**Kick-off: high-torque servo for radio-controlled cars**

An operator of hire tracks runs its own fleet of 1:8 and 1:10 off-road cars. Steering servos fail in kerb strikes, mud and torn leads, and the operator pays for every repair. It wants one high-torque servo, with its kit of horns, leads and mounting parts. We plan 1,500 sets a year. This is a premium product: cost matters, but comes after life and repair.

**Performance**
- 30 kg cm at 8.4 V, drawing at most 40 W; at least 20 kg cm at 6 V.
- 60° in 0.13 s or less, unloaded, at 8.4 V.
- At least 50° each way from neutral; at most 1° of free play at the shaft.
- Full torque for 2 s in a jam, with the link in any horn hole; 8 kg cm held continuously.

**Fit in the car**
- The body hangs between posts 44 mm apart, in a bay 22 mm wide and 30 mm deep. The posts are open in the middle for a lead.
- Four 2.2 mm tapping screws on 48 x 10 mm, through rubber mounts in 4.5 mm holes.
- The output shaft ends 16 to 19 mm above the posts.
- Horns on hand use the 25-tooth, 5.9 mm spline and an M3 screw.
- Link studs cut their thread in 1.5 mm holes. The kit offers levers from 9 to 17 mm, and at least one horn must set a link within 2° of square.
- Three-wire JR plug, 2.54 mm pitch.
- At most 90 g without the kit.

**Use and repair**
- Splashes, mud, dust and hard vibration, 0 to 40 °C; no immersion.
- A torn lead is changed without opening the servo. Gears are changed at the trackside in 15 minutes with hand tools.

**Our shop**
We are a small precision machining and gear shop with a light moulding press. Our finest hob is module 0.3, and we cannot grind 2 mm bores.

**Design reasoning**

Heights below are from the underside of the case; lengths run from its middle toward the lead.

**1. What a jammed wheel does to the shaft**

30 kg cm is 2.94 N m. A link at 16.5 mm then pulls 2.94 / 0.0165 = 178 N, and one at 9 mm pulls 327 N, if the link is square to its lever. With the shaft turned 50°, the latter becomes 327 / cos 50° = 508 N. This jam sizes the teeth, shaft, bearings and horns. The continuous 8 kg cm sizes the cooling.

**2. Motor and ratio**

A brushed motor is cheaper, but its brushes wear and the operator pays for that. I take a brushless motor with Hall sensors, 17 mm across and 18 mm long. In a 20 mm body its bore leaves 1.45 mm of wall, or 1.0 mm at the grooves.

At 3,800 rpm/V the motor gives 60 / (2π × 3,800) = 2.51 mN m per ampere. With a ratio of 312 and an estimated 75% through the greased gears, 2.94 N m needs 2.94 / (312 × 0.75) = 12.6 mN m, or 5.0 A. The current limit may reach 5.6 A, so the train can fall to 67% and still make the rating, though not within 40 W once the winding is warm. At 27,600 rpm the shaft turns at 531°/s.

**3. Folding four stages between the posts**

Three stages would need about 6.8:1 each. With an 11-tooth pinion of module 0.5, the last wheel would be 37 mm across in a 22 mm bay. Four stages fit: 52/8, 48/12, 36/9 and 33/11.

Giving every gear its own axis, in a row, would add 18 mm to a 40 mm body, and the posts stand 44 mm apart. So the train folds back on itself over three axes, at -10, -1 and +10 mm:
- The first and third gears share a fixed 2 mm pin, one low and one high.
- The second gear sits over the motor.
- The largest wheel is 16.95 mm across and turns in a 17.2 mm room.

**4. Holding a gear above the motor pinion**

The second gear could run on the motor's shaft, but its pinion pushes with about 150 N. At a 5 mm lever that is 32 × 750 / (π × 1³) = 7,600 MPa in the 1 mm shaft end. A small 7075 bridge therefore stands over the motor pinion and carries a bronze bush; the cover carries the other. The second wheel is a cup that drops over the bridge.

Bonded to its shaft, the motor pinion could not be changed at the trackside. So it slides on by hand and the shaft's flat drives it. Above it the bridge's bore narrows from 3.8 to 2.2 mm; the pinion is 2.7 mm across at its top and cannot climb off.

**5. Teeth**

The last mesh carries 2.94 / 0.00825 = 356 N on teeth of module 0.5 and 4.6 mm face. I estimate 440 to 560 MPa at the roots, which rules out brass and nylon. All gears are stainless 420, hardened. The two slow stages have 25° teeth, which are thicker at the root.

The second pinion's root is 2.88 mm. A bore for the 2 mm pin would leave 0.43 mm of wall, so it is solid, with a journal at each end. The first and third pinions have room for a bore, reamed before hardening because we cannot grind it.

**6. Output shaft and its height**

Gear, shaft and spline are one piece, so no joint between them carries the full torque. The 5.9 mm spline must pass the upper bearing, which sets its bore at 6 mm. I use 6 x 13 x 3.5 above and 5 x 11 x 3 below.

A 6 x 15 x 5 bearing would carry more. It cannot go lower, because the third wheel is just beneath, and going higher would lift the shaft's end from 17.6 to 19.1 mm above the posts. The limit is 19.

**7. Knowing and limiting the angle**

A potentiometer has a wiper that wears. Instead, a magnet on the inner end of the output shaft faces an angle chip, so the controller reads the output itself and not the gears. A brass holder keeps 1.6 mm between magnet and steel shaft.

Pulses command 62° each way. A pin under the output wheel meets ledges in the case at 90°, so a faulty command cannot swing the link right round.

**8. A case that sheds heat**

Holding current is 1.6 A, or 1.6² × 1.25 Ω = 3.2 W in the winding. A nylon case would keep that heat in. The middle case and both covers are 6061-T6, with the motor in a close bore. Steel would be nearly three times as heavy and break the 90 g limit.

**9. Mud, water and torn leads**

- Each cover has a tongue with a 0.5 mm O-ring in a 0.4 mm gland, squeezed sideways by 20%, so the ring does not lift the cover.
- The corner screws lie outside the rings. The two middle screws lie inside and have a sealing coat under the head.
- Another O-ring seals the shaft.
- A fixed lead would mean opening the case for each tear, so the lead plugs into a keyed socket. A rubber mat seals its pins.

**10. Boards without loose wires**

The main board lies across the base and carries the motor bridge, current shunt and thermistor. The motor's eight terminals are soldered straight into it. Two pin posts connect the sensor board, which two screws hold, so no internal wire can shake off. A foam pad insulates the bottom cover.

**11. Horns and mounts**

Spline teeth alone step a horn by 14.4°. With eight holes the disc steps by 360 / (25 × 8) = 1.8°; six arms give 2.4°, four 3.6° and two 7.2°. The arms have holes from 9 to 16.5 mm (12.75 mm on the six-arm horn) and the disc at 19.5 mm. A link at 7.5 mm would pull 392 N, too much for the bearings, and nobody asked for so short a lever. The plates are 3 mm thick: in 2 mm, a stud at 9 mm would press on the nylon with 327 / (1.5 × 2) = 109 MPa, about all that it bears when damp. Rubber grommets and brass eyelets go in the tabs.

**Making, at 1,500 a year**
- Case and covers: milled from bar and anodised black. Bearing bores would need machining even in a casting, so a die does not pay. Inside corners are rounded for the cutters.
- Gears: turned, hobbed and hardened. Each compound gear is a pinion whose shortened teeth press into a broached wheel, since a hob cannot cut a pinion close to a larger wheel.
- Bridge and magnet holder: turned; the bridge is then milled.
- Socket and horns: moulded in PA6-GF30, with draft.
- Pin seal: moulded rubber. Foam pad: die-cut. Boards: FR4, placed and reflowed.
- Bought: motor, bearings, bushes, pins, magnet, O-rings, screws, headers, leads, grommets and eyelets.

**Assembly**
1. Press the lower bearing into the middle case; fit the centre and clocking pins.
2. Slide the motor in from below and set the pinion on its shaft from above.
3. Fit the first gear, then the bridge, and screw through it into the motor.
4. Fit the second gear, output gear and third gear, greasing each.
5. Fit the top cover with its bearing, bush and seals; six screws.
6. Screw in the sensor board, then the main board, and solder posts and terminals.
7. Seal in the socket with silicone; fit the bottom cover with four screws.

**Service**

With the horn off, one 1.3 mm key opens the case. Under the top cover the gears lift off in reverse order; only the first and the motor pinion need the bridge's two screws out. The motor pinion then slides off its shaft by hand. A new output gear brings its own magnet, so neutral must be set again. A motor change means unsoldering the boards, in exchange for having no wires; the operator must be asked whether its workshop can do that.

**Check against the brief**
- 30 kg cm at 8.4 V: met by calculation, at about 5 A. At 6 V, 4.7 A gives about 25 kg cm even if the train passes only 67%, or 21 with the winding 45 K warmer: met cold, to be tested warm.
- 40 W: at the expected 5 A the winding takes 5² × 1.25 = 31 W, but at the 5.6 A ceiling the servo draws about 40 W, with no slack, and 45 K of heating adds 18%: about 47 W, missed. The ceiling must come down to about 5.1 A, for which the train must pass 74%; to be tested.
- Speed: 0.113 s for 60° at full speed; with starting and stopping, to be tested. Travel: met, 62° each way.
- Free play: estimated at 0.78°, of which the play at the motor pinion's flat is 0.02°; to be tested.
- 8 kg cm continuous: 1.6 A gives 9.6 kg cm at 75% through the gears and 8.6 at 67%; case temperature to be tested.
- 2 s jam, winding: 5.6² × 1.25 = 39 W into 4.5 g of copper is about 45 K; to be tested.
- Full torque in any hole: missed at 9 mm, and narrowly at 12.75 mm, with the shaft turned 50°. Even with the link square, the bearings are above their static ratings. With the link at 16.5 mm the upper bearing can see 283 N from the link plus 190 N from the gear, about 470 N against a static rating of 440. With the link on the other side of the shaft, the lower can see about 310 N against 280. Shorter levers are worse: at 9 mm, 2.94 / 0.009 = 327 N puts about 710 N on the upper bearing and 395 N on the lower. If the link's ball stands 4 mm outside the plate, that becomes 327 × 1.98 + 190 = 837 N and 327 × 0.98 + 203 = 523 N. Handbooks allow twice the static rating, 880 and 560 N, on a slow shaft that need not run quietly; a hole at 7.5 mm would reach about 970 and 590 N. At 50° the link gives 508 × 1.98 + 190 = 1,196 N and 508 × 0.98 + 203 = 701 N, past both; at 12.75 mm the upper bearing still sees about 900 N. Races may dent, so before release the bearings must be stronger or further apart, or the operator must agree to less torque near full lock. Handbooks allow less under shock, so the bearings are to be tested with kerb strikes.
- Gear flanks reach an estimated 1,800 MPa: not for running at that torque. Whether they stand occasional jams isn't shown; the hardness and its permissible pressure must be set first. A kerb strike must also spin the rotor through 312:1, which can load the teeth beyond the jam; that blow is to be worked out too.
- Horn arms reach 47 to 58 MPa at their roots with the link in the outer hole, against about 110 for damp nylon; to be tested. In the 9 mm hole the stud presses on the nylon with 327 / (1.5 × 3) = 73 MPa if it reaches right through, but at 50° with 508 / (1.5 × 3) = 113 MPa, which is too much: the plate must be thicker or its plastic stronger. A link's ball stands off the plate and tilts its stud, which presses harder at the hole's edge; to be tested.
- The middle screws' threads leave only about 0.38 mm of wall toward the gears; to be tested.
- Bay: met. The body is 41.5 mm long over the socket, 20 mm wide and hangs about 27 mm deep. The lead's slimmer plug stands out 3.8 mm more, so the post's opening must pass its 8 x 3.3 mm grip; the opening's size is to be asked of the operator.
- Mounting pattern (48 x 10 mm), spline (25 teeth, 5.9 mm), M3 screw and plug (2.54 mm pitch): met. Shaft height: met, about 17.6 mm.
- Levers: met, 9 to 19.5 mm. Setting within 2°: met; the disc is never more than 0.9° out.
- Mass: a piece-by-piece estimate gives about 79 g for the servo alone, under 90 g; to be weighed. With its kit it comes to about 100 g.
- Splashes, mud, dust and vibration, at 0 to 40 °C: to be tested. Only friction holds the plug; if it shakes loose, the socket needs a catch.
- Lead change without opening: met. Gear change in 15 minutes: to be tested. Horn, cover and bridge have 1 + 6 + 2 = 9 screws; at an estimated 20 s each way they take 2 × 9 × 20 = 360 s, or 6 minutes, and every gear, the motor pinion too, comes off by hand. Setting neutral after a new output gear comes on top, and a way to do it at the trackside isn't in the model yet. Wear of the motor shaft's flat, and of the aluminium that the pinion may rub at 27,600 rpm, is to be tested.
- Cost: not costed.

design.py (build123d, millimetres) builds the pieces and their assembly, and ends with product, the parts list, where each made piece names the folder of its shop programs. Its other words: bodies: what moves as one, the first standing still; joins: how the copies of a body hold; joints: a tree, each at 0 in the pose drawn; stops: copies that meet at the end of a range; couples: gears, screws, belts and cables; cables: drawn only; order: each copy with the way it comes from, and how far; show: about six seconds of the product at work; beside: lies by the product; yearly: how many are made in a year; spec: the ratings, loads, sizes and flows of such a product; drives: what moves each axis; tools: tool points with their payload. Part 1 of 2:

FILE: design.py
"""Standard-size brushless servo, 30 kg cm, with its kit of horns, leads and mounting parts."""
from collections import namedtuple
from math import acos, asin, atan2, cos, degrees, pi, radians, sin, sqrt, tan

from build123d import *


# The servo's own frame: x along the case toward the socket, z along the output, 0 under the bottom cover.

# ---- Case
LENGTH, WIDTH, HEIGHT = 40, 20, 44.3
CORNER = 1.2  # chamfer of the upright corners
LOWER_SEAM, UPPER_SEAM = 2.8, 30.5
EDGE_BREAK, FINE_BREAK = 0.3, 0.15
TAB_THICK, TAB_LENGTH, TAB_TIP_WIDTH, TAB_CORNER, TAB_ROOT = 2.5, 54, 18.4, 1.2, 0.5
MOUNT_X, MOUNT_Y, MOUNT_HOLE, MOUNT_SLOT = 48, 10, 4.5, 2.8  # standard servo mount, 48 x 10
GROOVES, GROOVE_FIRST, GROOVE_PITCH = 5, 8, 2.55
GROOVE_LENGTH, GROOVE_BALL, GROOVE_DEPTH = 28, 1, 0.45
NICK_FROM, NICK_WIDTH, NICK_DEPTH, NICK_RUNOUT = 16.5, 1.4, 0.45, 5  # the grooves' wider ends, round the corners
SCREW_X, SCREW_Y, M2_HOLE = 18.1, 8.1, 2.2  # corner screws, M2
MID_SCREW_X, MID_SCREW_Y, MID_HOLE = 3.6, 8, 1.7  # middle screws, M1.6
TOP_THREAD, MID_THREAD, BOTTOM_THREAD, TAP_ROOM = 4.2, 5, 4.3, 0.8

# ---- Shafts
OUTPUT_X = 10
CENTRE_X = OUTPUT_X - 11
MOTOR_X = CENTRE_X - 9
TRAVEL, THROW = 90, 62  # each way from neutral: to the stops, and as far as a pulse commands

# ---- Seams: each cover's tongue carries an O-ring into a rebate of the middle case, and a step behind the ring is the cover's pilot
RIM, RIM_LEAD_IN, REBATE_CUT, REBATE_CORNER = 0.45, 0.12, 5.3, 3
LOWER_REBATE, UPPER_REBATE = 1, 1.3
TONGUE_PLAY, TONGUE_GAP, TONGUE_WALL = 0.03, 0.05, 0.55  # round the pilot, under the tongue, and its least thickness
SEAM_CORD, GLAND, GLAND_HIGH = 0.5, 0.4, 0.65  # the ring is squeezed sideways by 20% and fills 76% of its gland

# ---- Inside the middle case
DECK, MOTOR_SEAT, BAY_CEILING = 24, 22, 20.2
TRAIN_R, OUTPUT_ROOM_R, CUSP_R = 8.05, 8.6, 1.5  # room round the gears
BAY_R, MOTOR_BORE, MOTOR_WALL, BAY_CORNER = 8.8, 17.1, 0.9, 2.6
RELIEF_WIDE, RELIEF = 10, 0.6  # keeps the motor's wall off the main board's tracks
PAD_D, WIDE_PAD_D, PAD_HIGH = 4.4, 6, 0.2  # thrust pads round the centre pin; the deck's keeps the first wheel on, the cover's wide one the third
PIN_D, CENTRE_PIN, CENTRE_PIN_FLOOR, PIN_DRILL, REAMER_ROOM = 2, 14, 22.3, 1.9, 0.55
PIN_FIT = PIN_D + 0.02  # reamed bores that run, slide or are bonded on a pin
BUSH_D, BUSH_LONG, BUSH_PROUD, BUSH_DRILL = 4, 2, 0.2, 3.8  # sintered bronze bushes 2 x 4 x 2 of the second gear
LOWER_BEARING, UPPER_BEARING = (5, 11, 3), (6, 13, 3.5)  # open bearings 618/5 and 618/6 to ISO 15, static ratings 280 and 440 N
LOWER_SEAT_D, UPPER_SEAT_D = LOWER_BEARING[1] - 0.005, UPPER_BEARING[1] - 0.005  # fit M6
SHOULDER_BORE, LEAD_IN, LEAD_ANGLE = 9.4, 0.2, 30
STOP_R, STOP_PIN, STOP_PIN_Z, STOP_TOP, STOP_CORNER = 5.9, 5, 24.5, 26.7, 1.6  # a pin under the output wheel meets two ledges on the deck

# ---- Top cover
SHOULDER, PLATEAU = 37.3, 38
CUT_X, CUT_Y = 14, 3  # the cut corners at the motor end start here on the side and on the end
BEVEL, BEVEL_RUNOUT, END_BEVEL = 2.3, 0.4, 1.5  # 45 degree bevels; those of the sides narrow toward the output
NOTCH_FLOOR, NOTCH_R = 33.4, 2.3
MID_NOTCH_FLOOR, MID_NOTCH_R, MID_NOTCH_MOUTH = 36.3, 1.55, 4.2
PLATEAU_NOSE, PLATEAU_CHEEK, PLATEAU_R = (-16.8, 2), (-12.5, 7), 8.2
HUMP_D, HUMP_STEP, HUMP_TOP_D, HUMP_TOP = 14.6, 38.4, 11, 40
LABEL = [(-12.4, 2.6), (-10.3, 5.4), (0.2, 6), (1.6, 4.4)]
LABEL_WAIST, LABEL_DEPTH, LABEL_CORNER = 0.7, 0.15, 0.8
LINE_Y, LINE_DEPTH = 1.45, 0.25  # two V grooves along the top
CEILING, PAD_FACE, POCKET_R, POCKET_TOP, BUSH_BOSS_D, POCKET_CORNER = 35.1, 34.65, 6.8, 36.4, 5.6, 1.6
UPPER_SEAT, RING_RELIEF_D, RING_RELIEF = 38.3, 11, 0.1  # the seat's floor touches the outer ring only
SEAL_BORE, SEAL_TOP, SHAFT_HOLE = 7.3, 39.4, 6.2  # gland of the shaft's O-ring

# ---- Bottom cover
BUTTON_HEAD = (3.5, 1.1)  # M2 button head
BOTTOM_NOTCH, BOTTOM_NOTCH_R, BOTTOM_EDGE = BUTTON_HEAD[1], 2.1, 0.2
FLOOR, PAD_R, PAD_THICK = 0.8, 8, 0.5

# ---- Gears: 52/8 x 48/12 x 36/9 x 33/11 = 312 : 1; the two slow stages have 25 degree teeth, which bear more
Gear = namedtuple("Gear", "module teeth pressure shift addendum")
MOTOR_PINION, WHEEL_1 = Gear(0.3, 8, 20, 0.5, 0.85), Gear(0.3, 52, 20, -0.5, 0.9)  # the finest hob is module 0.3
PINION_1, WHEEL_2 = Gear(0.3, 12, 20, 0.55, 0.9), Gear(0.3, 48, 20, -0.55, 1)
PINION_2, WHEEL_3 = Gear(0.4, 9, 25, 0.35, 0.9), Gear(0.4, 36, 25, -0.35, 1)
PINION_3, OUTPUT_WHEEL = Gear(0.5, 11, 25, 0.4, 0.9), Gear(0.5, 33, 25, -0.4, 0.85)
SPLINE_TEETH, SPLINE_D, SPLINE_ROOT, SPLINE_ANGLE = 25, 5.9, 5.25, 90  # 25T servo spline
BACKLASH, PRESS, END_FLOAT = 0.015, 0.015, 0.05
SPIGOT_1, SPIGOT_2, SPIGOT_3, SPIGOT_CHAMFER, MOUTH_WIDER = 3.9, 3.7, 5.8, 0.25, 0.3  # a spigot centres itself in its wheel's countersink
GEAR_1_Z = DECK + PAD_HIGH + END_FLOAT
WHEEL_1_FACE, PINION_1_LONG = 0.9, 2.65
GEAR_2_Z, WHEEL_2_FACE, CUP_HIGH, CUP_D, CUP_BORE, CUP_ROOF = 25.45, 1.2, 6.1, 9.2, 7.6, 1.5
GEAR_TOP, UPPER_BUSH_Z = PAD_FACE - END_FLOAT, CEILING - BUSH_PROUD
PINION_2_Z = GEAR_2_Z + CUP_HIGH - CUP_ROOF
PINION_2_LONG, LOWER_BUSH_Z = UPPER_BUSH_Z - END_FLOAT - PINION_2_Z, PINION_2_Z - END_FLOAT - BUSH_LONG
JOURNAL_D, JOURNAL_LONG, JOURNAL_CHAMFER = PIN_D - 0.02, 2, 0.3  # the second pinion is cut on its own shaft
GEAR_3_Z = GEAR_1_Z + PINION_1_LONG + END_FLOAT
WHEEL_3_FACE, PINION_3_LONG = 2.8, GEAR_TOP - GEAR_3_Z
MOTOR_PINION_Z, MOTOR_PINION_FACE = 23.6, 2.1
MOTOR_SHAFT, MOTOR_FLAT, SHAFT_PLAY = 1, 0.1, 0.03  # the motor's shaft has a flat

# ---- Output gear
SHAFT_END, OUTPUT_Z, OUTPUT_FACE = 20.8, 27, 4.6
LOWER_COLLAR, UPPER_COLLAR = 5.8, 6.7
LOWER_JOURNAL, UPPER_JOURNAL = LOWER_BEARING[0] - 0.005, UPPER_BEARING[0] - 0.005  # g5, so that cover and gear lift off by hand
SPLINE_Z, SPLINE_RUNOUT, SPLINE_CHAMFER, SHAFT_CHAMFER = HUMP_TOP + 0.1, 0.5, 0.4, 0.25
HORN_THREAD = 7.5  # M3
HOLDER_STEM, HOLDER_STEM_LONG, HOLDER_D, HOLDER_HIGH = 3, 3, 4.8, 3.3  # it passes through the lower bearing
MAGNET_D, MAGNET_HIGH, MAGNET_SEAT, GLUE_GAP = 4, 2, 1.7, 0.05

# ---- Motor, and the bridge over its pinion
MOTOR_D, MOTOR_LONG, MOTOR_PILOT, MOTOR_SCREW_Y = 17, 18, 6, 5.8
MOTOR_FRONT, MOTOR_BACK, IRON_BORE, WINDING_BORE, ROTOR_D, ROTOR_SHAFT = 2.5, 1, 14, 9, 8.4, 2
TERMINAL_R, TERMINAL_D, PHASE_ANGLES, HALL_ANGLES = 6, 0.6, (-45, 0, 45), (140, 160, 180, 200, 220)
CLOCK_X, CLOCK_PIN, CLOCK_HOLE = -5.8, 4, 2.05  # one dowel through the deck clocks the motor and the bridge
BRIDGE_FOOT_D, BRIDGE_FOOT, BRIDGE_D, BRIDGE_SPIGOT = 15.6, 1.2, 6.4, 0.8
BRIDGE_SPIGOT_D, MOTOR_SCREW_HOLE, MOTOR_SCREW_HEAD = MOTOR_PILOT - 0.015, 1.8, 3
BRIDGE_HIGH = LOWER_BUSH_Z + BUSH_LONG - BUSH_PROUD - DECK
WINDOW_R, WINDOW_HIGH = 8.2, 1.5
PINION_RISE, BRIDGE_NECK = 0.15, 2.2  # the bridge's bore narrows just above the motor pinion and keeps it on its shaft
PINION_ROOM = MOTOR_PINION_Z + MOTOR_PINION_FACE + PINION_RISE - DECK

# ---- Socket and boards
SOCKET_Z, BEZEL, BEZEL_HIGH, BEZEL_CORNER = 9, (11.8, 6.6), 1.5, 1.2
MOUTH, MOUTH_CORNER, MOUTH_DEEP = (9.4, 4.2), 0.6, 0.9
SOCKET_BODY, SOCKET_LONG, SOCKET_CORNER, SOCKET_BACK = (10.5, 5.3), 9.4, 1.05, 0.9
PLUG_ROOM, SOCKET_KEY, PLUG_PITCH, CONTACT_PIN = (7.8, 2.8), 0.7, 2.54, 0.64  # JR servo connector; the bore's size at its mouth, from where it narrows to 7.67 x 2.67 at the plug's tip
SEALANT, SOCKET_DRAFT, BORE_DRAFT, FUNNEL = 0.12, 0.6, 0.5, 0.9
PIN_SEAL, PIN_SEAL_GRIP, PIN_SEAL_HOLE = 0.8, 0.08, 0.45  # its grip is on the size of the bore's mouth
BOARD, BOARD_INSET = 1, GLAND + TONGUE_WALL + 0.2
SENSOR_Z, SENSOR_PLAY, LUG_R, LUG_IN = 13.5, 0.1, 2, 1.8  # the bay's walls centre the sensor board, and two lugs carry it
BOARD_SCREW_X, BOARD_SCREW_Y, BOARD_SCREW_LONG, BOARD_HOLE, BOARD_THREAD = -2.3, 6.7, 4, 1.8, 3.6  # M1.6
SMALL_HEAD = (2.6, 1.1)  # M1.6 small head
HEADER_X, HEADER_TIP, CONTACT_HOLE, TERMINAL_HOLE = 10, 17.9, 1, 0.8
POST_Y, POST_PITCH, POST_PIN, TAIL = 6.7, 2, 0.5, 0.9

# ---- Horns
HORN_PLATE, HORN_ROOF, HORN_HIGH, HUB_D, HUB_STEP_D, HUB_STEP, HORN_HOLE, DRAFT = 3, 2, 5.6, 8.8, 11, 0.4, 3.3, 1  # the roof lies over the shaft's end
HORN_RECESS_D, HORN_RECESS = 6, 0.5  # for the screw's head
HORN_GRIP, HORN_LEAD_IN = 0.003, 0.6  # a thumb's push fit on the 25T spline
LONG_SPAN, STAR_SPAN, DISC_D = 39, 33, 45
TIP_R, ARM_ROOT, STAR_ROOT, BOSS_D = 2.3, 5.2, 4.6, 13.5  # the roots are half widths at the axis
LINK_HOLE, LINK_FIRST, LINK_PITCH = 1.5, 9, 3.75
DISC_HOLES, DISC_CIRCLE, RIB_REACH, RIB_THICK, RIB_HIGH = 8, 39, 11.5, 1, 2.2
EJECTOR_D, EJECTOR_R, ARM_EJECTOR_D, EJECTOR_DEEP = 4, 16, 3.2, 0.1

# ---- Mounting parts
GROMMET, GROMMET_HIGH, GROMMET_HOLE, GROMMET_KEY, GROMMET_CORNERS, GROMMET_NICK = (8.8, 7), 5, 3.3, 2.9, (0.8, 2.2), 0.3
EYELET_D, EYELET_FLANGE, EYELET_HIGH, EYELET_WALL, EYELET_BEND, EYELET_RIM = 3.4, 6.2, 5, 0.2, 0.5, 0.3
TAPPER_D, TAPPER_LONG, TAPPER_POINT, TAPPER_FLANGE = 2.2, 15, 2, 5.8
HORN_SCREW_LONG = 6

# ---- Leads
PLUG, PLUG_KEY, PLUG_LONG, PLUG_GRIP, PLUG_GRIP_LONG = (7.6, 2.6), 0.6, 13, (8, 3.3), 3.8  # JR servo connector
COLLAR, COLLAR_THICK = [(-8.3, 4.3), (-13.5, 4.7), (-19.3, 3)], 4
WINDOW_X, WINDOW_LONG, WINDOW_DEEP, CONTACT, CONTACT_LONG, CORE = -7, 2, 0.45, 1.4, 9, 1.3

UP = (Align.CENTER, Align.CENTER, Align.MIN)
DOWN = (Align.CENTER, Align.CENTER, Align.MAX)
CORNER_SCREWS = [(sx * SCREW_X, sy * SCREW_Y) for sx in (-1, 1) for sy in (-1, 1)]
MID_SCREWS = [(MID_SCREW_X, sy * MID_SCREW_Y) for sy in (-1, 1)]
MOUNT_HOLES = [(sx * MOUNT_X / 2, sy * MOUNT_Y / 2) for sx in (-1, 1) for sy in (-1, 1)]
MOTOR_SCREWS = [(0, sy * MOTOR_SCREW_Y) for sy in (-1, 1)]
GROOVE_ZS = [GROOVE_FIRST + k * GROOVE_PITCH for k in range(GROOVES)]
TAB_Z = UPPER_SEAM - TAB_THICK
BOARD_TOP = LOWER_SEAM + BOARD
MOTOR_Z = MOTOR_SEAT - MOTOR_LONG
CLOCK_PIN_Z = (MOTOR_SEAT + DECK - CLOCK_PIN) / 2
PIN_FLOOR = CENTRE_PIN_FLOOR + CENTRE_PIN + END_FLOAT
BAY_BACK = MOTOR_X + MOTOR_BORE / 2 + MOTOR_WALL
BOARD_SCREWS = [(BOARD_SCREW_X, sy * BOARD_SCREW_Y) for sy in (-1, 1)]
SENSOR_SCREWS = [(BAY_BACK + LUG_IN, 0), (OUTPUT_X + BAY_R - LUG_IN, 0)]
LEAD_IN_DEEP = LEAD_IN / tan(radians(LEAD_ANGLE))


def polar(r, angle):
    return r * cos(radians(angle)), r * sin(radians(angle))


def both_sides(points):
    """A closed outline, anticlockwise, from its half at +y that is listed from -x to +x."""
    return [(x, -y) for x, y in points] + points[::-1]


TERMINALS = [polar(TERMINAL_R, a) for a in PHASE_ANGLES + HALL_ANGLES]
HEADER_PINS = [(HEADER_X, k * PLUG_PITCH) for k in (1, 0, -1)]
POST_PINS = [(OUTPUT_X + sx * POST_PITCH / 2, sy * POST_Y) for sy in (1, -1) for sx in (-1, 1)]
CASE_OUTLINE = both_sides([(-LENGTH / 2, WIDTH / 2 - CORNER), (CORNER - LENGTH / 2, WIDTH / 2), (LENGTH / 2 - CORNER, WIDTH / 2), (LENGTH / 2, WIDTH / 2 - CORNER)])
# The bevels' upper edges, on the shoulder
CUT_ANGLE = atan2(WIDTH / 2 - CUT_Y, LENGTH / 2 - CUT_X)
CUT_IN = BEVEL * tan(CUT_ANGLE / 2)
BEVEL_EDGE = both_sides([(BEVEL - LENGTH / 2, CUT_Y - BEVEL * tan(pi / 4 - CUT_ANGLE / 2)), (CUT_IN - CUT_X, WIDTH / 2 - BEVEL), (LENGTH / 2 - END_BEVEL, WIDTH / 2 - BEVEL_RUNOUT)])
LINE_END = sqrt((HUMP_D / 2 + 0.5) ** 2 - LINE_Y ** 2)  # the grooves stop at the hump
LINE_RUNS = [(BEVEL - LENGTH / 2, LABEL[0][0]), (LABEL_WAIST, OUTPUT_X - LINE_END), (OUTPUT_X + LINE_END, LENGTH / 2 - END_BEVEL)]
STOP_FACE = OUTPUT_X + STOP_R * cos(radians(TRAVEL)) - PIN_D / 2  # where the stop pin's side is at each end of the travel


# ---------------------------------------------------------------- outlines

def tip_d(gear):
    return gear.module * (gear.teeth + 2 * gear.shift + 2 * gear.addendum)


def root_d(gear):
    return gear.module * (gear.teeth + 2 * gear.shift - 2.5)


def half_tooth(gear, r, thinner):
    """Half the angle of an involute tooth at radius r, in degrees."""
    pitch_r, pressure = gear.module * gear.teeth / 2, radians(gear.pressure)
    at_r = acos(min(pitch_r * cos(pressure) / r, 1))
    thick = gear.module * (pi / 2 + 2 * gear.shift * tan(pressure)) - thinner
    return degrees(thick / (2 * pitch_r) + tan(pressure) - pressure - tan(at_r) + at_r)


def teeth(gear, tip=None, root=None, thinner=BACKLASH):
    """The outline of a spur gear or spline, with a tooth on +x. Inside the base circle the flanks are radial."""
    outer, inner, pitch = (tip or tip_d(gear)) / 2, (root or root_d(gear)) / 2, 360 / gear.teeth
    foot = max(inner, gear.module * gear.teeth / 2 * cos(radians(gear.pressure)))
    radii = (foot, 0.55 * foot + 0.45 * outer, outer)
    halves = [half_tooth(gear, r, thinner) for r in radii]
    with BuildSketch() as outline:
        with BuildLine():
            for k in range(gear.teeth):
                for side in (-1, 1):
                    flank = [polar(r, k * pitch + side * h) for r, h in zip(radii, halves)]
                    ThreePointArc(*flank)
                    if foot > inner:
                        Line(polar(inner, k * pitch + side * halves[0]), flank[0])
                CenterArc((0, 0), outer, k * pitch - halves[2], 2 * halves[2])
                CenterArc((0, 0), inner, k * pitch + halves[0], pitch - 2 * halves[0])
        make_face()
    return outline.sketch


def spline_points(grip=0):
    """The corners of the output spline, less the grip of a horn."""
    pitch, points = 360 / SPLINE_TEETH, []
    half_groove = SPLINE_ANGLE / 2 - degrees(asin(SPLINE_ROOT / SPLINE_D * sin(radians(SPLINE_ANGLE / 2))))
    for k in range(SPLINE_TEETH):
        points += [polar(d / 2 - grip, (k + 0.5) * pitch + side * half_groove) for d, side in ((SPLINE_D, -1), (SPLINE_ROOT, 0), (SPLINE_D, 1))]
    return points


def spline_pilot(pinion):
    """The drilled hole that a wheel's spline is broached from."""
    return round(root_d(pinion) + 0.9 * pinion.module, 1)


def wheel_spline(pinion, spigot):
    """The hole in a wheel that grips the shortened teeth of its pinion."""
    return teeth(pinion, spigot - PRESS, spline_pilot(pinion))


def motor_shaft_outline(play=0):
    with BuildSketch() as shaft:
        Circle((MOTOR_SHAFT + play) / 2)
        split(bisect_by=Plane.YZ.offset((MOTOR_SHAFT + play) / 2 - MOTOR_FLAT), keep=Keep.BOTTOM)
    return shaft.sketch


def rebate_outline(inset=0):
    with BuildSketch() as outline:
        Rectangle(LENGTH - 2 * (RIM + inset), WIDTH - 2 * (RIM + inset))
        chamfer(outline.vertices(), REBATE_CUT - inset * (2 - sqrt(2)))
        fillet(outline.vertices(), REBATE_CORNER - inset)
    return outline.sketch


def tab_outline():
    with BuildSketch() as outline:
        Polygon(*both_sides([(-TAB_LENGTH / 2, TAB_TIP_WIDTH / 2), (CORNER - LENGTH / 2, WIDTH / 2), (LENGTH / 2 - CORNER, WIDTH / 2), (TAB_LENGTH / 2, TAB_TIP_WIDTH / 2)]), align=None)
        fillet(outline.vertices().group_by(Axis.X)[0] + outline.vertices().group_by(Axis.X)[-1], TAB_CORNER)
    return outline.sketch


def gear_room():
    with BuildSketch() as room:
        with Locations(((MOTOR_X + CENTRE_X) / 2, 0)):
            SlotCenterToCenter(CENTRE_X - MOTOR_X, 2 * TRAIN_R)
        with Locations((OUTPUT_X, 0)):
            Circle(OUTPUT_ROOM_R)
        fillet(room.vertices().filter_by_position(Axis.X, CENTRE_X + 1, OUTPUT_X), CUSP_R)
    return room.sketch


def deck_outline():
    """The floor of the gear room: the first wheel's room, the lower bearing's mouth and the stop pin's way, which leave two ledges."""
    with BuildSketch() as deck:
        with Locations((OUTPUT_X, 0)):
            Circle(OUTPUT_ROOM_R)
        split(bisect_by=Plane.YZ.offset(STOP_FACE))
        fillet(deck.vertices().group_by(Axis.X)[0], STOP_CORNER)
        with Locations((OUTPUT_X, 0)):
            Circle(LOWER_SEAT_D / 2 + LEAD_IN)
        with Locations(((MOTOR_X + CENTRE_X) / 2, 0)):
            SlotCenterToCenter(CENTRE_X - MOTOR_X, 2 * TRAIN_R)
    return deck.sketch


def bay_outline(inset=0):
    """The room for the electronics, beside the motor's bore."""
    with BuildSketch() as bay:
        with Locations((OUTPUT_X, 0)):
            Circle(BAY_R - inset)
            Rectangle(OUTPUT_X - BAY_BACK - inset, 2 * (BAY_R - inset), align=(Align.MAX, Align.CENTER))
        fillet(bay.vertices().group_by(Axis.X)[0], BAY_CORNER - inset)
    return bay.sketch


def magnet_room():
    """The bay above the sensor board, round its two lugs."""
    bay = bay_outline()
    with BuildSketch() as room:
        add(bay)
        with Locations(*SENSOR_SCREWS):
            Circle(LUG_R, mode=Mode.SUBTRACT)
        fillet(room.vertices().filter_by(lambda v: 0.1 < abs(v.Y) < LUG_R), BAY_CORNER)
    return room.sketch


def cover_pocket():
    """Lightens the top cover, round the bosses of the bush and the centre pin."""
    with BuildSketch() as pocket:
        with Locations(((MOTOR_X + CENTRE_X) / 2, 0)):
            SlotCenterToCenter(CENTRE_X - MOTOR_X, 2 * POCKET_R)
        split(bisect_by=Plane.YZ.offset(CENTRE_X), keep=Keep.BOTTOM)
        with Locations((CENTRE_X, 0)):
            Circle(WIDE_PAD_D / 2, mode=Mode.SUBTRACT)
        fillet(pocket.vertices().group_by(Axis.X)[-1], POCKET_CORNER)
        with Locations((MOTOR_X, 0)):
            Circle(BUSH_BOSS_D / 2, mode=Mode.SUBTRACT)
    return pocket.sketch


def corner_notches(radius, corners):
    with BuildSketch() as notches:
        for x, y in corners:
            with Locations((x + 3 * (1 if x > 0 else -1), y + 3 * (1 if y > 0 else -1))):
                RectangleRounded(6 + 2 * radius, 6 + 2 * radius, radius)
    return notches.sketch


def mid_notches():
    flare = (MID_NOTCH_MOUTH / 2 - MID_NOTCH_R) / (WIDTH / 2 - MID_SCREW_Y)
    with BuildSketch() as notches:
        with BuildLine():
            end = CenterArc((MID_SCREW_X, MID_SCREW_Y), MID_NOTCH_R, 180 + degrees(flare), 180 - 2 * degrees(flare))
            Polyline(end @ 1, end @ 1 + 4 * (end % 1), end @ 0 - 4 * (end % 0), end @ 0)
        make_face()
        mirror(about=Plane.XZ)
    return notches.sketch


def plateau_outline():
    with BuildSketch() as plateau:
        Polygon(*both_sides([PLATEAU_NOSE, PLATEAU_CHEEK, (OUTPUT_X, PLATEAU_R)]), align=None)
        with Locations((OUTPUT_X, 0)):
            Circle(PLATEAU_R)
    return plateau.sketch


def label_outline():
    with BuildSketch() as label:
        with BuildLine():
            lower = [(x, -y) for x, y in LABEL]
            Polyline(*LABEL[::-1], *lower)
            ThreePointArc(lower[-1], (LABEL_WAIST, 0), LABEL[-1])
        make_face()
        fillet(label.vertices(), LABEL_CORNER)
    return label.sketch


def nick_outline():
    """What the slitting cutter takes from the four corners at each groove."""
    x, y, slant = LENGTH / 2 - NICK_DEPTH, WIDTH / 2 - NICK_DEPTH, CORNER - NICK_DEPTH * (2 - sqrt(2))
    with BuildSketch() as nicks:
        Polygon((NICK_FROM, y), (x - slant, y), (x, y - slant), (x + 2, y - slant - 2), (x + 2, y + 2), (NICK_FROM, y + 2), align=None)
        with Locations((NICK_FROM, y + NICK_RUNOUT)):
            Circle(NICK_RUNOUT)
        mirror(about=Plane.XZ)
        mirror(about=Plane.YZ)
    return nicks.sketch


def turned(*points):
    """A half section about z, from (radius, z) corners."""
    with BuildSketch(Plane.XZ) as section:
        Polygon(*points, align=None)
    return section.sketch


def tapped(d, pitch, deep):
    """A blind tapped hole down from z = 0, with the tap drill's room and point under it."""
    core = (d - pitch) / 2
    with BuildPart() as hole:
        revolve(turned((0, 0), (d / 2, 0), (d / 2, -deep), (core, -deep), (core, -deep - TAP_ROOM), (0, -deep - TAP_ROOM - core * tan(radians(20)))), Axis.Z)
    return hole.part


def seat(d, deep):
    """A flat-bottomed seat down from z = 0, with its lead-in."""
    with BuildPart() as hole:
        revolve(turned((0, 0), (d / 2 + LEAD_IN, 0), (d / 2, -LEAD_IN_DEEP), (d / 2, -deep), (0, -deep)), Axis.Z)
    return hole.part


def mouth(outline, wide):
    """The lead-in of a pocket, down from z = 0; outline is its wider end."""
    with BuildPart() as lead_in:
        extrude(outline, wide / tan(radians(LEAD_ANGLE)), dir=(0, 0, -1), taper=LEAD_ANGLE)
    return lead_in.part


def tongue(deep):
    """What a cover has in a rebate so deep, down from z = 0: its pilot, then the land of the O-ring."""
    pilot, land = rebate_outline(TONGUE_PLAY), rebate_outline(GLAND)
    with BuildPart() as part:
        extrude(pilot, deep - GLAND_HIGH, dir=(0, 0, -1))
        extrude(land, deep - TONGUE_GAP, dir=(0, 0, -1))
    return part.part


def from_below(x, y, z):
    return Location((x, y, z), (180, 0, 0))


BOARD_SEATS = [from_below(x, y, z) for screws, z in ((SENSOR_SCREWS, SENSOR_Z + BOARD), (BOARD_SCREWS, BOARD_TOP)) for x, y in screws]


# ---------------------------------------------------------------- case

def make_middle_case():
    outline, tabs, rebate, room, bay, nicks = Polygon(*CASE_OUTLINE, align=None), tab_outline(), rebate_outline(), gear_room(), bay_outline(), nick_outline()
    deck, over_sensor, rebate_mouth, bay_mouth = deck_outline(), magnet_room(), mouth(rebate_outline(-RIM_LEAD_IN), RIM_LEAD_IN), mouth(bay_outline(-LEAD_IN), LEAD_IN)
    with BuildPart() as case:
        # Body, and the tabs with a blend at their root
        extrude(Plane.XY.offset(LOWER_SEAM) * outline, TAB_Z - LOWER_SEAM)
        with Locations((0, 0, TAB_Z)):
            Box(TAB_LENGTH + 2, WIDTH + 4, TAB_THICK, align=UP)
        fillet(case.faces().filter_by(Axis.Z).sort_by(Axis.Z)[1].inner_wires()[0].edges(), TAB_ROOT)
        extrude(tabs, UPPER_SEAM, mode=Mode.INTERSECT)
        chamfer(case.faces().sort_by(Axis.Z)[-1].edges(), EDGE_BREAK)
        extrude(Plane.XY.offset(TAB_Z) * outline, TAB_THICK)
        # Open mounting holes
        with BuildSketch(Plane.XY.offset(UPPER_SEAM)):
            with Locations(*MOUNT_HOLES):
                Circle(MOUNT_HOLE / 2)
            with Locations(*[(x * TAB_LENGTH / MOUNT_X, y) for x, y in MOUNT_HOLES]):
                Rectangle(TAB_LENGTH - MOUNT_X, MOUNT_SLOT)
        extrude(amount=-TAB_THICK, mode=Mode.SUBTRACT)
        for z in GROOVE_ZS:
            extrude(Plane.XY.offset(z) * nicks, NICK_WIDTH / 2, both=True, dir=(0, 0, 1), mode=Mode.SUBTRACT)
            for side in (-1, 1):
                y = side * (WIDTH / 2 + GROOVE_BALL / 2 - GROOVE_DEPTH)
                with BuildSketch(Plane(origin=(0, y, z), x_dir=(1, 0, 0), z_dir=(0, 0, side))):
                    SlotCenterToCenter(GROOVE_LENGTH, GROOVE_BALL)
                    split(bisect_by=Plane.XZ, keep=Keep.BOTTOM)
                revolve(axis=Axis((0, y, z), (1, 0, 0)), mode=Mode.SUBTRACT)
        # From below: rebate, motor bore, bay and screw holes
        extrude(Plane.XY.offset(LOWER_SEAM) * rebate, LOWER_REBATE, mode=Mode.SUBTRACT)
        extrude(bay, SENSOR_Z + BOARD, mode=Mode.SUBTRACT)
        extrude(over_sensor, BAY_CEILING, mode=Mode.SUBTRACT)
        for z, lead_in in ((LOWER_SEAM, rebate_mouth), (BOARD_TOP, bay_mouth)):
            with Locations(from_below(0, 0, z)):
                add(lead_in, mode=Mode.SUBTRACT)
        Box(OUTPUT_X - MOTOR_X, RELIEF_WIDE, BOARD_TOP + RELIEF, align=UP, mode=Mode.SUBTRACT)
        with Locations(from_below(MOTOR_X, 0, BOARD_TOP)):
            add(seat(MOTOR_BORE, MOTOR_SEAT - BOARD_TOP), mode=Mode.SUBTRACT)
        with Locations(*[from_below(x, y, LOWER_SEAM) for x, y in CORNER_SCREWS]):
            add(tapped(2, 0.4, BOTTOM_THREAD), mode=Mode.SUBTRACT)
        with Locations(*BOARD_SEATS):
            add(tapped(1.6, 0.35, BOARD_THREAD), mode=Mode.SUBTRACT)
        # From above: rebate, gear room with the stop's ledges, thrust pad and seats
        extrude(Plane.XY.offset(UPPER_SEAM) * rebate, -UPPER_REBATE, mode=Mode.SUBTRACT)
        with Locations((0, 0, UPPER_SEAM)):
            add(rebate_mouth, mode=Mode.SUBTRACT)
        extrude(Plane.XY.offset(STOP_TOP) * room, UPPER_SEAM - STOP_TOP, mode=Mode.SUBTRACT)
        extrude(Plane.XY.offset(DECK) * deck, STOP_TOP - DECK, mode=Mode.SUBTRACT)
        with Locations((CENTRE_X, 0, DECK)):
            Cylinder(PAD_D / 2, PAD_HIGH, align=UP)
        with Locations((CENTRE_X, 0, DECK + PAD_HIGH)):
            add(seat(PIN_D, DECK + PAD_HIGH - CENTRE_PIN_FLOOR), mode=Mode.SUBTRACT)
        with Locations((CENTRE_X, 0, CENTRE_PIN_FLOOR)):
            Cylinder(PIN_DRILL / 2, 2 * REAMER_ROOM, align=DOWN, mode=Mode.SUBTRACT)
        with Locations((MOTOR_X + CLOCK_X, 0, DECK)):
            add(seat(PIN_FIT, DECK - MOTOR_SEAT), mode=Mode.SUBTRACT)
        with Locations((OUTPUT_X, 0, DECK)):
            add(seat(LOWER_SEAT_D, LOWER_BEARING[2]), mode=Mode.SUBTRACT)
            Cylinder(SHOULDER_BORE / 2, DECK - BAY_CEILING, align=DOWN, mode=Mode.SUBTRACT)
        with Locations((MOTOR_X, 0, DECK)):
            add(seat(MOTOR_PILOT, DECK - MOTOR_SEAT), mode=Mode.SUBTRACT)
            with Locations(*MOTOR_SCREWS):
                Cylinder(MOTOR_SCREW_HOLE / 2, DECK - MOTOR_SEAT, align=DOWN, mode=Mode.SUBTRACT)
        with Locations(*[(x, y, UPPER_SEAM) for x, y in CORNER_SCREWS]):
            add(tapped(2, 0.4, TOP_THREAD), mode=Mode.SUBTRACT)
        with Locations(*[(x, y, UPPER_SEAM) for x, y in MID_SCREWS]):
            add(tapped(1.6, 0.35, MID_THREAD), mode=Mode.SUBTRACT)
        # Window for the socket
        with BuildSketch(Plane.YZ.offset(LENGTH / 2)):
            with Locations((0, SOCKET_Z)):
                RectangleRounded(SOCKET_BODY[0] + 2 * SEALANT, SOCKET_BODY[1] + 2 * SEALANT, SOCKET_CORNER + SEALANT)
        extrude(amount=-5, mode=Mode.SUBTRACT)
    return case.part


# (x, diameter, drilled diameter, mouth, floor) of the centre pin's hole and the bush's seat
COVER_BORES = [(CENTRE_X, PIN_FIT, PIN_DRILL, PAD_FACE, PIN_FLOOR), (MOTOR_X, BUSH_D, BUSH_DRILL, CEILING, UPPER_BUSH_Z + BUSH_LONG)]


def make_top_cover():
    outline, spigot, room, pocket = Polygon(*CASE_OUTLINE, align=None), tongue(UPPER_REBATE), gear_room(), cover_pocket()
    plateau, label, side_notches, end_notches = plateau_outline(), label_outline(), mid_notches(), corner_notches(NOTCH_R, CORNER_SCREWS[2:])
    with BuildPart() as bevels:
        with BuildSketch(Plane.XY.offset(SHOULDER)):
            Polygon(*BEVEL_EDGE, align=None)
            offset(amount=SHOULDER - UPPER_SEAM, kind=Kind.INTERSECTION)
        base = bevels.pending_faces.pop().moved(Location((0, 0, UPPER_SEAM - SHOULDER)))
        extrude(base, SHOULDER - UPPER_SEAM, dir=(0, 0, 1), taper=45)
    with BuildPart() as cover:
        extrude(Plane.XY.offset(UPPER_SEAM) * outline, SHOULDER - UPPER_SEAM)
        add(bevels.part, mode=Mode.INTERSECT)
        extrude(Plane.XY.offset(UPPER_SEAM) * outline, NOTCH_FLOOR - UPPER_SEAM)
        with Locations((0, 0, UPPER_SEAM)):
            add(spigot)
        extrude(Plane.XY.offset(SHOULDER) * plateau, PLATEAU - SHOULDER)
        # Hump over the upper bearing
        with Locations((OUTPUT_X, 0, SHOULDER)):
            Cylinder(HUMP_D / 2, HUMP_STEP - SHOULDER, align=UP)
        with Locations((OUTPUT_X, 0, HUMP_STEP)):
            Cone(HUMP_TOP_D / 2 + HUMP_TOP - HUMP_STEP, HUMP_TOP_D / 2, HUMP_TOP - HUMP_STEP, align=UP)
        # Label recess and the two fine grooves
        extrude(Plane.XY.offset(PLATEAU) * label, -LABEL_DEPTH, dir=(0, 0, 1), mode=Mode.SUBTRACT)
        for start, end in LINE_RUNS:
            for y in (-LINE_Y, LINE_Y):
                with BuildSketch(Plane.YZ.offset(start)):
                    Polygon((y, PLATEAU - LINE_DEPTH), (y + 1, PLATEAU - LINE_DEPTH + 1), (y - 1, PLATEAU - LINE_DEPTH + 1), align=None)
                extrude(amount=end - start, mode=Mode.SUBTRACT)
                with Locations((start, y, PLATEAU - LINE_DEPTH), (end, y, PLATEAU - LINE_DEPTH)):
                    Cone(0, 1, 1, rotation=(0, 0, 90), align=UP, mode=Mode.SUBTRACT)
        # Notches for the six screws
        with BuildSketch(Plane.XY.offset(NOTCH_FLOOR)):
            Polygon((-CUT_X, WIDTH / 2), (-LENGTH / 2, WIDTH / 2), (-LENGTH / 2, CUT_Y), align=None)
            mirror(about=Plane.XZ)
            add(end_notches)
        extrude(amount=HUMP_TOP, dir=(0, 0, 1), mode=Mode.SUBTRACT)
        extrude(Plane.XY.offset(MID_NOTCH_FLOOR) * side_notches, PLATEAU - MID_NOTCH_FLOOR, dir=(0, 0, 1), mode=Mode.SUBTRACT)
        with Locations(*CORNER_SCREWS):
            Cylinder(M2_HOLE / 2, HUMP_TOP, align=UP, mode=Mode.SUBTRACT)
        with Locations(*MID_SCREWS):
            Cylinder(MID_HOLE / 2, PLATEAU, align=UP, mode=Mode.SUBTRACT)
        # Gear room, with the centre pin's thrust pad and the seat of the second gear's bush
        extrude(room, CEILING, mode=Mode.SUBTRACT)
        extrude(pocket, POCKET_TOP, mode=Mode.SUBTRACT)
        with Locations((CENTRE_X, 0, CEILING)):
            Cylinder(WIDE_PAD_D / 2, CEILING - PAD_FACE, align=DOWN)
        for x, d, drilled, face, floor in COVER_BORES:
            with Locations(from_below(x, 0, face)):
                add(seat(d, floor - face), mode=Mode.SUBTRACT)
                Cylinder(drilled / 2, floor + REAMER_ROOM - face, align=DOWN, mode=Mode.SUBTRACT)
        # Bearing seat and O-ring gland
        with Locations(from_below(OUTPUT_X, 0, CEILING)):
            add(seat(UPPER_SEAT_D, UPPER_SEAT - CEILING), mode=Mode.SUBTRACT)
        with Locations((OUTPUT_X, 0)):
            for d, top in ((RING_RELIEF_D, UPPER_SEAT + RING_RELIEF), (SEAL_BORE, SEAL_TOP), (SHAFT_HOLE, HUMP_TOP)):
                Cylinder(d / 2, top, align=UP, mode=Mode.SUBTRACT)
    return cover.part


def make_bottom_cover():
    outline, notches = Polygon(*CASE_OUTLINE, align=None), corner_notches(BOTTOM_NOTCH_R, CORNER_SCREWS)
    spigot, tray = tongue(LOWER_REBATE), rebate_outline(GLAND + TONGUE_WALL)
    with BuildPart() as cover:
        extrude(outline, LOWER_SEAM, dir=(0, 0, 1))
        chamfer(cover.faces().sort_by(Axis.Z)[0].edges(), BOTTOM_EDGE)
        extrude(notches, BOTTOM_NOTCH, mode=Mode.SUBTRACT)
        with Locations(*CORNER_SCREWS):
            Cylinder(M2_HOLE / 2, LOWER_SEAM, align=UP, mode=Mode.SUBTRACT)
        # Tongue, and the tray under the main board
        with Locations(from_below(0, 0, LOWER_SEAM)):
            add(spigot)
        extrude(Plane.XY.offset(FLOOR) * tray, BOARD_TOP, mode=Mode.SUBTRACT)
    return cover.part


def make_insulating_pad():
    with BuildPart() as pad:
        with BuildSketch():
            SlotCenterToCenter(OUTPUT_X - MOTOR_X, 2 * PAD_R)
        extrude(amount=PAD_THICK)
    return pad.part


def plug_outline(more=0):
    """Two bevelled corners key the plug"""
    with BuildSketch() as outline:
        Rectangle(PLUG_ROOM[0] + 2 * more, PLUG_ROOM[1] + 2 * more)
        chamfer(outline.vertices().group_by(Axis.Y)[0], SOCKET_KEY + more / 2)
    return outline.sketch


def plug_room():
    """The mouth, a funnel that centres the plug, and the keyed bore; a reversed plug stops on the flat tops of the two keys"""
    outline, floor = plug_outline(), BEZEL_HIGH - MOUTH_DEEP
    with BuildPart() as room:
        with BuildSketch(Plane.XY.offset(floor - FUNNEL)):
            Rectangle(*PLUG_ROOM)
        with BuildSketch(Plane.XY.offset(floor)):
            Rectangle(*MOUTH)
        loft()
        with BuildSketch(Plane.XY.offset(floor)):
            Rectangle(*MOUTH)
        extrude(amount=MOUTH_DEEP)
        with BuildSketch():
            RectangleRounded(*MOUTH, MOUTH_CORNER)
        extrude(amount=SOCKET_LONG, both=True, mode=Mode.INTERSECT)
        extrude(Plane.XY.offset(floor - FUNNEL) * outline, SOCKET_LONG - SOCKET_BACK + floor - FUNNEL, dir=(0, 0, -1), taper=BORE_DRAFT)
    return room.part


def make_pin_seal():
    """A mat on the socket's floor, squeezed between its wall and the three pins"""
    outline = plug_outline(PIN_SEAL_GRIP)
    with BuildPart() as seal:
        extrude(outline, PIN_SEAL)
        chamfer(seal.edges().group_by(Axis.Z)[0], FINE_BREAK)
        with GridLocations(PLUG_PITCH, 0, 3, 1):
            Cylinder(PIN_SEAL_HOLE / 2, PIN_SEAL, align=UP, mode=Mode.SUBTRACT)
    return seal.part


def make_socket():
    """Along z, with the back of its bezel on z = 0."""
    room = plug_room()
    with BuildPart() as socket:
        with BuildSketch():
            RectangleRounded(*BEZEL, BEZEL_CORNER)
        extrude(amount=BEZEL_HIGH, taper=DRAFT)
        fillet(socket.faces().sort_by(Axis.Z)[-1].edges(), EDGE_BREAK)
        with BuildSketch():
            RectangleRounded(*SOCKET_BODY, SOCKET_CORNER)
        extrude(amount=-SOCKET_LONG, taper=SOCKET_DRAFT)
        add(room, mode=Mode.SUBTRACT)
        with GridLocations(PLUG_PITCH, 0, 3, 1):
            Cylinder(0.5, SOCKET_LONG, align=DOWN, mode=Mode.SUBTRACT)
    return socket.part


# ---------------------------------------------------------------- gear train

def edge_off(d, wide):
    """What a chamfer takes from the lower end of a diameter that stands on z = 0."""
    return turned((d / 2 - wide, 0), (d / 2 + 1, 0), (d / 2 + 1, wide + 1))


def pinion(gear, long, spigot, spigot_long):
    """A pinion whose teeth are turned down and chamfered at its lower end, where its wheel is pressed on."""
    full, short, chamfered = teeth(gear), teeth(gear, tip=spigot), edge_off(spigot, SPIGOT_CHAMFER)
    with BuildPart() as part:
        extrude(short, long)
        revolve(chamfered, Axis.Z, mode=Mode.SUBTRACT)
        extrude(Plane.XY.offset(spigot_long) * full, long - spigot_long)
    return part.part


def bored_pinion(gear, long, spigot, spigot_long):
    toothed = pinion(gear, long, spigot, spigot_long)
    with BuildPart() as part:
        add(toothed)
        Cylinder(PIN_FIT / 2, long, align=UP, mode=Mode.SUBTRACT)
    return part.part


def pinion_seat(gear, spigot, deep):
    """The splined hole of a wheel with its countersink, down from z = 0."""
    outline, r = wheel_spline(gear, spigot), (spigot + MOUTH_WIDER) / 2
    with BuildPart() as hole:
        extrude(outline, deep, dir=(0, 0, -1))
        Cone(r - 0.7, r, 0.7, align=DOWN)
    return hole.part


def flat_wheel(gear, face, its_pinion, spigot):
    outline, hole = teeth(gear), pinion_seat(its_pinion, spigot, face)
    with BuildPart() as wheel:
        extrude(outline, face)
        with Locations((0, 0, face)):
            add(hole, mode=Mode.SUBTRACT)
    return wheel.part


def make_motor_pinion():
    outline, hole = teeth(MOTOR_PINION), motor_shaft_outline(SHAFT_PLAY)
    chamfered = from_below(0, 0, MOTOR_PINION_FACE) * edge_off(tip_d(MOTOR_PINION), SPIGOT_CHAMFER)
    with BuildPart() as part:
        extrude(outline, MOTOR_PINION_FACE)
        revolve(chamfered, Axis.Z, mode=Mode.SUBTRACT)
        extrude(hole, MOTOR_PINION_FACE, mode=Mode.SUBTRACT)
    return part.part


def make_first_pinion():
    return bored_pinion(PINION_1, PINION_1_LONG, SPIGOT_1, WHEEL_1_FACE)


def make_second_pinion():  # solid, with a journal at each end
    toothed = pinion(PINION_2, PINION_2_LONG, SPIGOT_2, CUP_ROOF)
    with BuildPart() as part:
        with Locations((0, 0, PINION_2_LONG / 2)):
            Cylinder(JOURNAL_D / 2, PINION_2_LONG + 2 * JOURNAL_LONG)
        chamfer(part.edges().filter_by(GeomType.CIRCLE), JOURNAL_CHAMFER)
        add(toothed)
    return part.part


def make_third_pinion():
    return bored_pinion(PINION_3, PINION_3_LONG, SPIGOT_3, WHEEL_3_FACE)


def make_first_wheel():
    return flat_wheel(WHEEL_1, WHEEL_1_FACE, PINION_1, SPIGOT_1)


def make_second_wheel():  # a cup that covers the bridge
    outline, hole = teeth(WHEEL_2), pinion_seat(PINION_2, SPIGOT_2, CUP_HIGH)
    with BuildPart() as wheel:
        extrude(outline, WHEEL_2_FACE)
        Cylinder(CUP_D / 2, CUP_HIGH, align=UP)
        chamfer(wheel.faces().sort_by(Axis.Z)[-1].edges(), FINE_BREAK)
        Cylinder(CUP_BORE / 2, CUP_HIGH - CUP_ROOF, align=UP, mode=Mode.SUBTRACT)
        with Locations((0, 0, CUP_HIGH)):
            add(hole, mode=Mode.SUBTRACT)
    return wheel.part


def make_third_wheel():
    return flat_wheel(WHEEL_3, WHEEL_3_FACE, PINION_3, SPIGOT_3)


UPPER_BEARING_Z = UPPER_SEAT - UPPER_BEARING[2]
LOWER_BEARING_Z = DECK - LOWER_BEARING[2]
OUTPUT_TOP = OUTPUT_Z + OUTPUT_FACE
# (diameter, up to z) from the shaft's inner end
OUTPUT_STEPS = [(LOWER_JOURNAL, DECK), (LOWER_COLLAR, OUTPUT_Z), (UPPER_COLLAR, UPPER_BEARING_Z - 2 * END_FLOAT), (UPPER_JOURNAL, SPLINE_Z), (SPLINE_D, HEIGHT)]


def make_output_gear():
    """About its own axis, at the heights that it has in the servo."""
    wheel, half = teeth(OUTPUT_WHEEL), tan(radians(SPLINE_ANGLE / 2)) / 2
    with BuildPart() as groove:
        with BuildSketch(Plane.XY.offset(SPLINE_Z + SPLINE_RUNOUT)) as vee:
            Polygon((0, 0), (0.5, -half), (0.5, half), align=None)
        extrude(amount=HEIGHT - SPLINE_Z)
        revolve(split(vee.sketch, Plane.XZ, mode=Mode.PRIVATE), Axis((0, 0, SPLINE_Z + SPLINE_RUNOUT), (1, 0, 0)))
    with BuildPart() as gear:
        # Journals, collars and wheel
        for (d, top), bottom in zip(OUTPUT_STEPS, [SHAFT_END] + [top for d, top in OUTPUT_STEPS]):
            with Locations((0, 0, bottom)):
                Cylinder(d / 2, top - bottom, align=UP)
        chamfer(gear.faces().sort_by(Axis.Z)[0].edges(), SHAFT_CHAMFER)
        extrude(Plane.XY.offset(OUTPUT_Z) * wheel, OUTPUT_FACE)
        # Spline; the cutters' run-outs are drawn as cones
        chamfer(gear.faces().sort_by(Axis.Z)[-1].edges(), SPLINE_CHAMFER)
        with PolarLocations(SPLINE_ROOT / 2, SPLINE_TEETH, 180 / SPLINE_TEETH):
            add(groove.part, mode=Mode.SUBTRACT)
        with Locations((0, 0, HEIGHT)):
            add(tapped(3, 0.5, HORN_THREAD), mode=Mode.SUBTRACT)
            Cone(1.5, 1.5 + SHAFT_CHAMFER, SHAFT_CHAMFER, align=DOWN, mode=Mode.SUBTRACT)
        with Locations((0, 0, SHAFT_END)):
            Cylinder(HOLDER_STEM / 2, HOLDER_STEM_LONG + 0.3, align=UP, mode=Mode.SUBTRACT)
        with Locations((STOP_R, 0, STOP_PIN_Z + STOP_PIN)):
            Cylinder((PIN_D + GLUE_GAP) / 2, STOP_PIN, align=DOWN, mode=Mode.SUBTRACT)
            Cylinder(PIN_DRILL / 2, REAMER_ROOM, align=UP, mode=Mode.SUBTRACT)
        with Locations((STOP_R, 0, STOP_PIN_Z + STOP_PIN + REAMER_ROOM)):
            Cone(PIN_DRILL / 2, 0, PIN_DRILL / 2 * tan(radians(31)), align=UP, mode=Mode.SUBTRACT)
    return gear.part

def make_pinion_bridge():
    """Stands on the deck over the motor pinion and carries the second gear's lower bush"""
    with BuildPart() as bridge:
        Cylinder(BRIDGE_FOOT_D / 2, BRIDGE_FOOT, align=UP)
        Cylinder(BRIDGE_D / 2, BRIDGE_HIGH, align=UP)
        chamfer(bridge.faces().sort_by(Axis.Z)[-1].edges(), EDGE_BREAK)
        Cylinder(BRIDGE_SPIGOT_D / 2, BRIDGE_SPIGOT, align=DOWN)
        chamfer(bridge.faces().sort_by(Axis.Z)[0].edges(), FINE_BREAK)
        Cylinder(BRIDGE_NECK / 2, BRIDGE_HIGH, align=UP, mode=Mode.SUBTRACT)
        Cylinder(BUSH_DRILL / 2, 2 * PINION_ROOM, mode=Mode.SUBTRACT)
        with Locations((0, 0, BRIDGE_HIGH)):
            CounterSinkHole(BUSH_D / 2, BUSH_D / 2 + LEAD_IN, BUSH_LONG - BUSH_PROUD, 90)
        with Locations((CENTRE_X - MOTOR_X, 0, WINDOW_HIGH)):
            Cylinder(WINDOW_R, BRIDGE_HIGH, align=DOWN, mode=Mode.SUBTRACT)
        with Locations(*[(x, y, BRIDGE_FOOT) for x, y in MOTOR_SCREWS]):
            CounterSinkHole(MOTOR_SCREW_HOLE / 2, MOTOR_SCREW_HEAD / 2 + 0.05, BRIDGE_FOOT, 90)
        with Locations((CLOCK_X, 0)):
            Cylinder(CLOCK_HOLE / 2, BRIDGE_FOOT, align=UP, mode=Mode.SUBTRACT)
    return bridge.part


def make_magnet_holder():
    """Brass, to keep the field out of the steel shaft; z = 0 is the shaft's end"""
    with BuildPart() as holder:
        Cylinder((HOLDER_STEM - GLUE_GAP) / 2, HOLDER_STEM_LONG, align=UP)
        chamfer(holder.faces().sort_by(Axis.Z)[-1].edges(), EDGE_BREAK)
        Cylinder(HOLDER_D / 2, HOLDER_HIGH, align=DOWN)
        with Locations((0, 0, -HOLDER_HIGH)):
            Cylinder((MAGNET_D + GLUE_GAP) / 2, MAGNET_SEAT, align=UP, mode=Mode.SUBTRACT)
    return holder.part


# ---------------------------------------------------------------- boards

def make_main_board():
    outline = rebate_outline(BOARD_INSET)
    with BuildPart() as board:
        extrude(outline, BOARD)
        for holes, d in (([(MOTOR_X + x, y) for x, y in TERMINALS], TERMINAL_HOLE), (HEADER_PINS, CONTACT_HOLE), (POST_PINS, TERMINAL_HOLE), (BOARD_SCREWS, BOARD_HOLE)):
            with Locations(*holes):
                Cylinder(d / 2, BOARD, align=UP, mode=Mode.SUBTRACT)
    return board.part


def make_sensor_board():
    outline = bay_outline(SENSOR_PLAY)
    with BuildPart() as board:
        extrude(outline, BOARD)
        for holes, d in ((POST_PINS, TERMINAL_HOLE), (SENSOR_SCREWS, BOARD_HOLE)):
            with Locations(*holes):
                Cylinder(d / 2, BOARD, align=UP, mode=Mode.SUBTRACT)
    return board.part


# ---------------------------------------------------------------- horns and mounting parts

def arms(count, span, root):
    """Tapered arms with round tips."""
    reach = span / 2 - TIP_R
    lean = degrees(atan2(root - TIP_R, reach))
    with BuildSketch() as arm:
        with BuildLine():
            tip = CenterArc((reach, 0), TIP_R, lean - 90, 180 - 2 * lean)
            Polyline(tip @ 1, (0, root), (0, -root), tip @ 0)
        make_face()
    with BuildSketch() as star:
        with PolarLocations(0, count):
            add(arm.sketch)
    return star.sketch


def horn(plate, holes):
    """A plate on z = 0 with the splined hub above it."""
    socket = Polygon(*spline_points(HORN_GRIP), align=None)
    with BuildPart() as part:
        extrude(plate, HORN_PLATE)
        fillet(part.faces().sort_by(Axis.Z)[-1].outer_wire().edges(), EDGE_BREAK)
        with BuildSketch(Plane.XY.offset(HORN_PLATE)):
            Circle(HUB_D / 2)
        extrude(amount=HORN_HIGH - HORN_PLATE, taper=DRAFT)
        fillet(part.faces().sort_by(Axis.Z)[-1].edges(), EDGE_BREAK)
        extrude(Plane.XY.offset(HORN_ROOF) * socket, HORN_HIGH, mode=Mode.SUBTRACT)
        with Locations((0, 0, HORN_HIGH)):
            Cone(SPLINE_ROOT / 2 - 0.2, SPLINE_ROOT / 2 + HORN_LEAD_IN, HORN_LEAD_IN + 0.2, align=DOWN, mode=Mode.SUBTRACT)
        Cylinder(HORN_HOLE / 2, HORN_PLATE, align=UP, mode=Mode.SUBTRACT)
        Cylinder(HORN_RECESS_D / 2, HORN_RECESS, align=UP, mode=Mode.SUBTRACT)
        with Locations(*holes):
            Cylinder(LINK_HOLE / 2, HORN_PLATE, align=UP, mode=Mode.SUBTRACT)
    return part.part


def arm_horn(count, span, root, boss, ejectors=()):
    star = arms(count, span, root)
    radii = [LINK_FIRST + k * LINK_PITCH for k in range(round((span / 2 - LINK_FIRST) / LINK_PITCH))]
    with BuildSketch() as plate:
        add(star)
        Circle(boss / 2)
        fillet(plate.vertices().filter_by(lambda v: Vector(v).length < span / 4), 0.6)
    plain = horn(plate.sketch, [polar(r, k * 360 / count) for k in range(count) for r in radii])
    with BuildPart() as part:
        add(plain)
        revolve(turned((HUB_D / 2 - 0.2, HORN_PLATE), (HUB_STEP_D / 2, HORN_PLATE), (HUB_STEP_D / 2 - HUB_STEP, HORN_PLATE + HUB_STEP), (HUB_D / 2 - 0.2, HORN_PLATE + HUB_STEP)), Axis.Z)
        for hole in ejectors:
            with Locations((0, 0, HORN_PLATE)), PolarLocations(radii[hole], count):
                Cylinder(ARM_EJECTOR_D / 2, EJECTOR_DEEP, align=DOWN, mode=Mode.SUBTRACT)
    return part.part


def make_two_arm_horn():
    return arm_horn(2, LONG_SPAN, ARM_ROOT, BOSS_D, (0, 2))


def make_four_arm_horn():
    return arm_horn(4, LONG_SPAN, ARM_ROOT + 0.4, HUB_D, (0, 2))


def make_six_arm_horn():
    return arm_horn(6, STAR_SPAN, STAR_ROOT, HUB_D)


def make_disc_horn():
    plain = horn(Circle(DISC_D / 2), [polar(DISC_CIRCLE / 2, k * 360 / DISC_HOLES) for k in range(DISC_HOLES)])
    with BuildPart() as rib:
        with BuildSketch(Plane.XY.offset(HORN_PLATE)):
            Polygon((HUB_D / 2 - 0.5, -RIB_THICK / 2), (RIB_REACH, -RIB_THICK / 2), (RIB_REACH, RIB_THICK / 2), (HUB_D / 2 - 0.5, RIB_THICK / 2), align=None)
        extrude(amount=RIB_HIGH, taper=DRAFT)
        extrude(turned((0, HORN_PLATE), (RIB_REACH, HORN_PLATE), (HUB_D / 2 - 0.5, HORN_PLATE + RIB_HIGH), (0, HORN_PLATE + RIB_HIGH)), RIB_THICK, both=True, mode=Mode.INTERSECT)
    with BuildPart() as disc:
        add(plain)
        fillet(disc.edges().filter_by(GeomType.CIRCLE).filter_by(lambda e: abs(e.radius - HUB_D / 2) < 0.01), HUB_STEP)
        with PolarLocations(0, DISC_HOLES):
            add(rib.part)
        with Locations((0, 0, HORN_PLATE)), PolarLocations(EJECTOR_R, DISC_HOLES, 180 / DISC_HOLES):
            Cylinder(EJECTOR_D / 2, EJECTOR_DEEP, align=DOWN, mode=Mode.SUBTRACT)
    return disc.part


def make_grommet():
    """Two flanges with one round corner, and a neck with a nicked key that fills the tab's slot."""
    with BuildPart() as grommet:
        with BuildSketch() as flange:
            Rectangle(*GROMMET)
            *square, rounded = flange.vertices().sort_by(Axis((0, 0, 0), (1, -1, 0)))
            fillet(square, GROMMET_CORNERS[0])
            fillet(flange.vertices().sort_by_distance(rounded)[0], GROMMET_CORNERS[1])
        extrude(amount=GROMMET_HIGH)
        fillet(grommet.edges().group_by(Axis.Z)[0] + grommet.edges().group_by(Axis.Z)[-1], EDGE_BREAK)
        with BuildSketch(Plane.XY.offset(GROMMET_HIGH / 2)):
            Rectangle(GROMMET[0] + 1, GROMMET[1] + 1)
            Circle(MOUNT_HOLE / 2 + 0.1, mode=Mode.SUBTRACT)
            Rectangle(GROMMET_KEY, GROMMET[1] / 2 - EDGE_BREAK, align=(Align.CENTER, Align.MAX), mode=Mode.SUBTRACT)
            with Locations((0, EDGE_BREAK - GROMMET[1] / 2)):
                Circle(GROMMET_NICK)
        extrude(amount=TAB_THICK / 2, both=True, mode=Mode.SUBTRACT)
        Cylinder(GROMMET_HOLE / 2, GROMMET_HIGH, align=UP, mode=Mode.SUBTRACT)
    return grommet.part


def make_eyelet():
    """A drawn tube whose flange turns up at the rim."""
    r, rim = (EYELET_D - EYELET_WALL) / 2, EYELET_FLANGE / 2 - 2 * EYELET_RIM
    with BuildPart() as eyelet:
        with BuildSketch(Plane.XZ):
            with BuildLine():
                FilletPolyline((r, EYELET_HIGH + 1), (r, EYELET_WALL / 2), (rim, EYELET_WALL / 2), (rim + 2, EYELET_WALL / 2 + 1), radius=EYELET_BEND)
                offset(amount=EYELET_WALL / 2)
            make_face()
            Rectangle(EYELET_FLANGE / 2, 2 * EYELET_HIGH, align=(Align.MIN, Align.CENTER), mode=Mode.INTERSECT)
        revolve(axis=Axis.Z)
    return eyelet.part
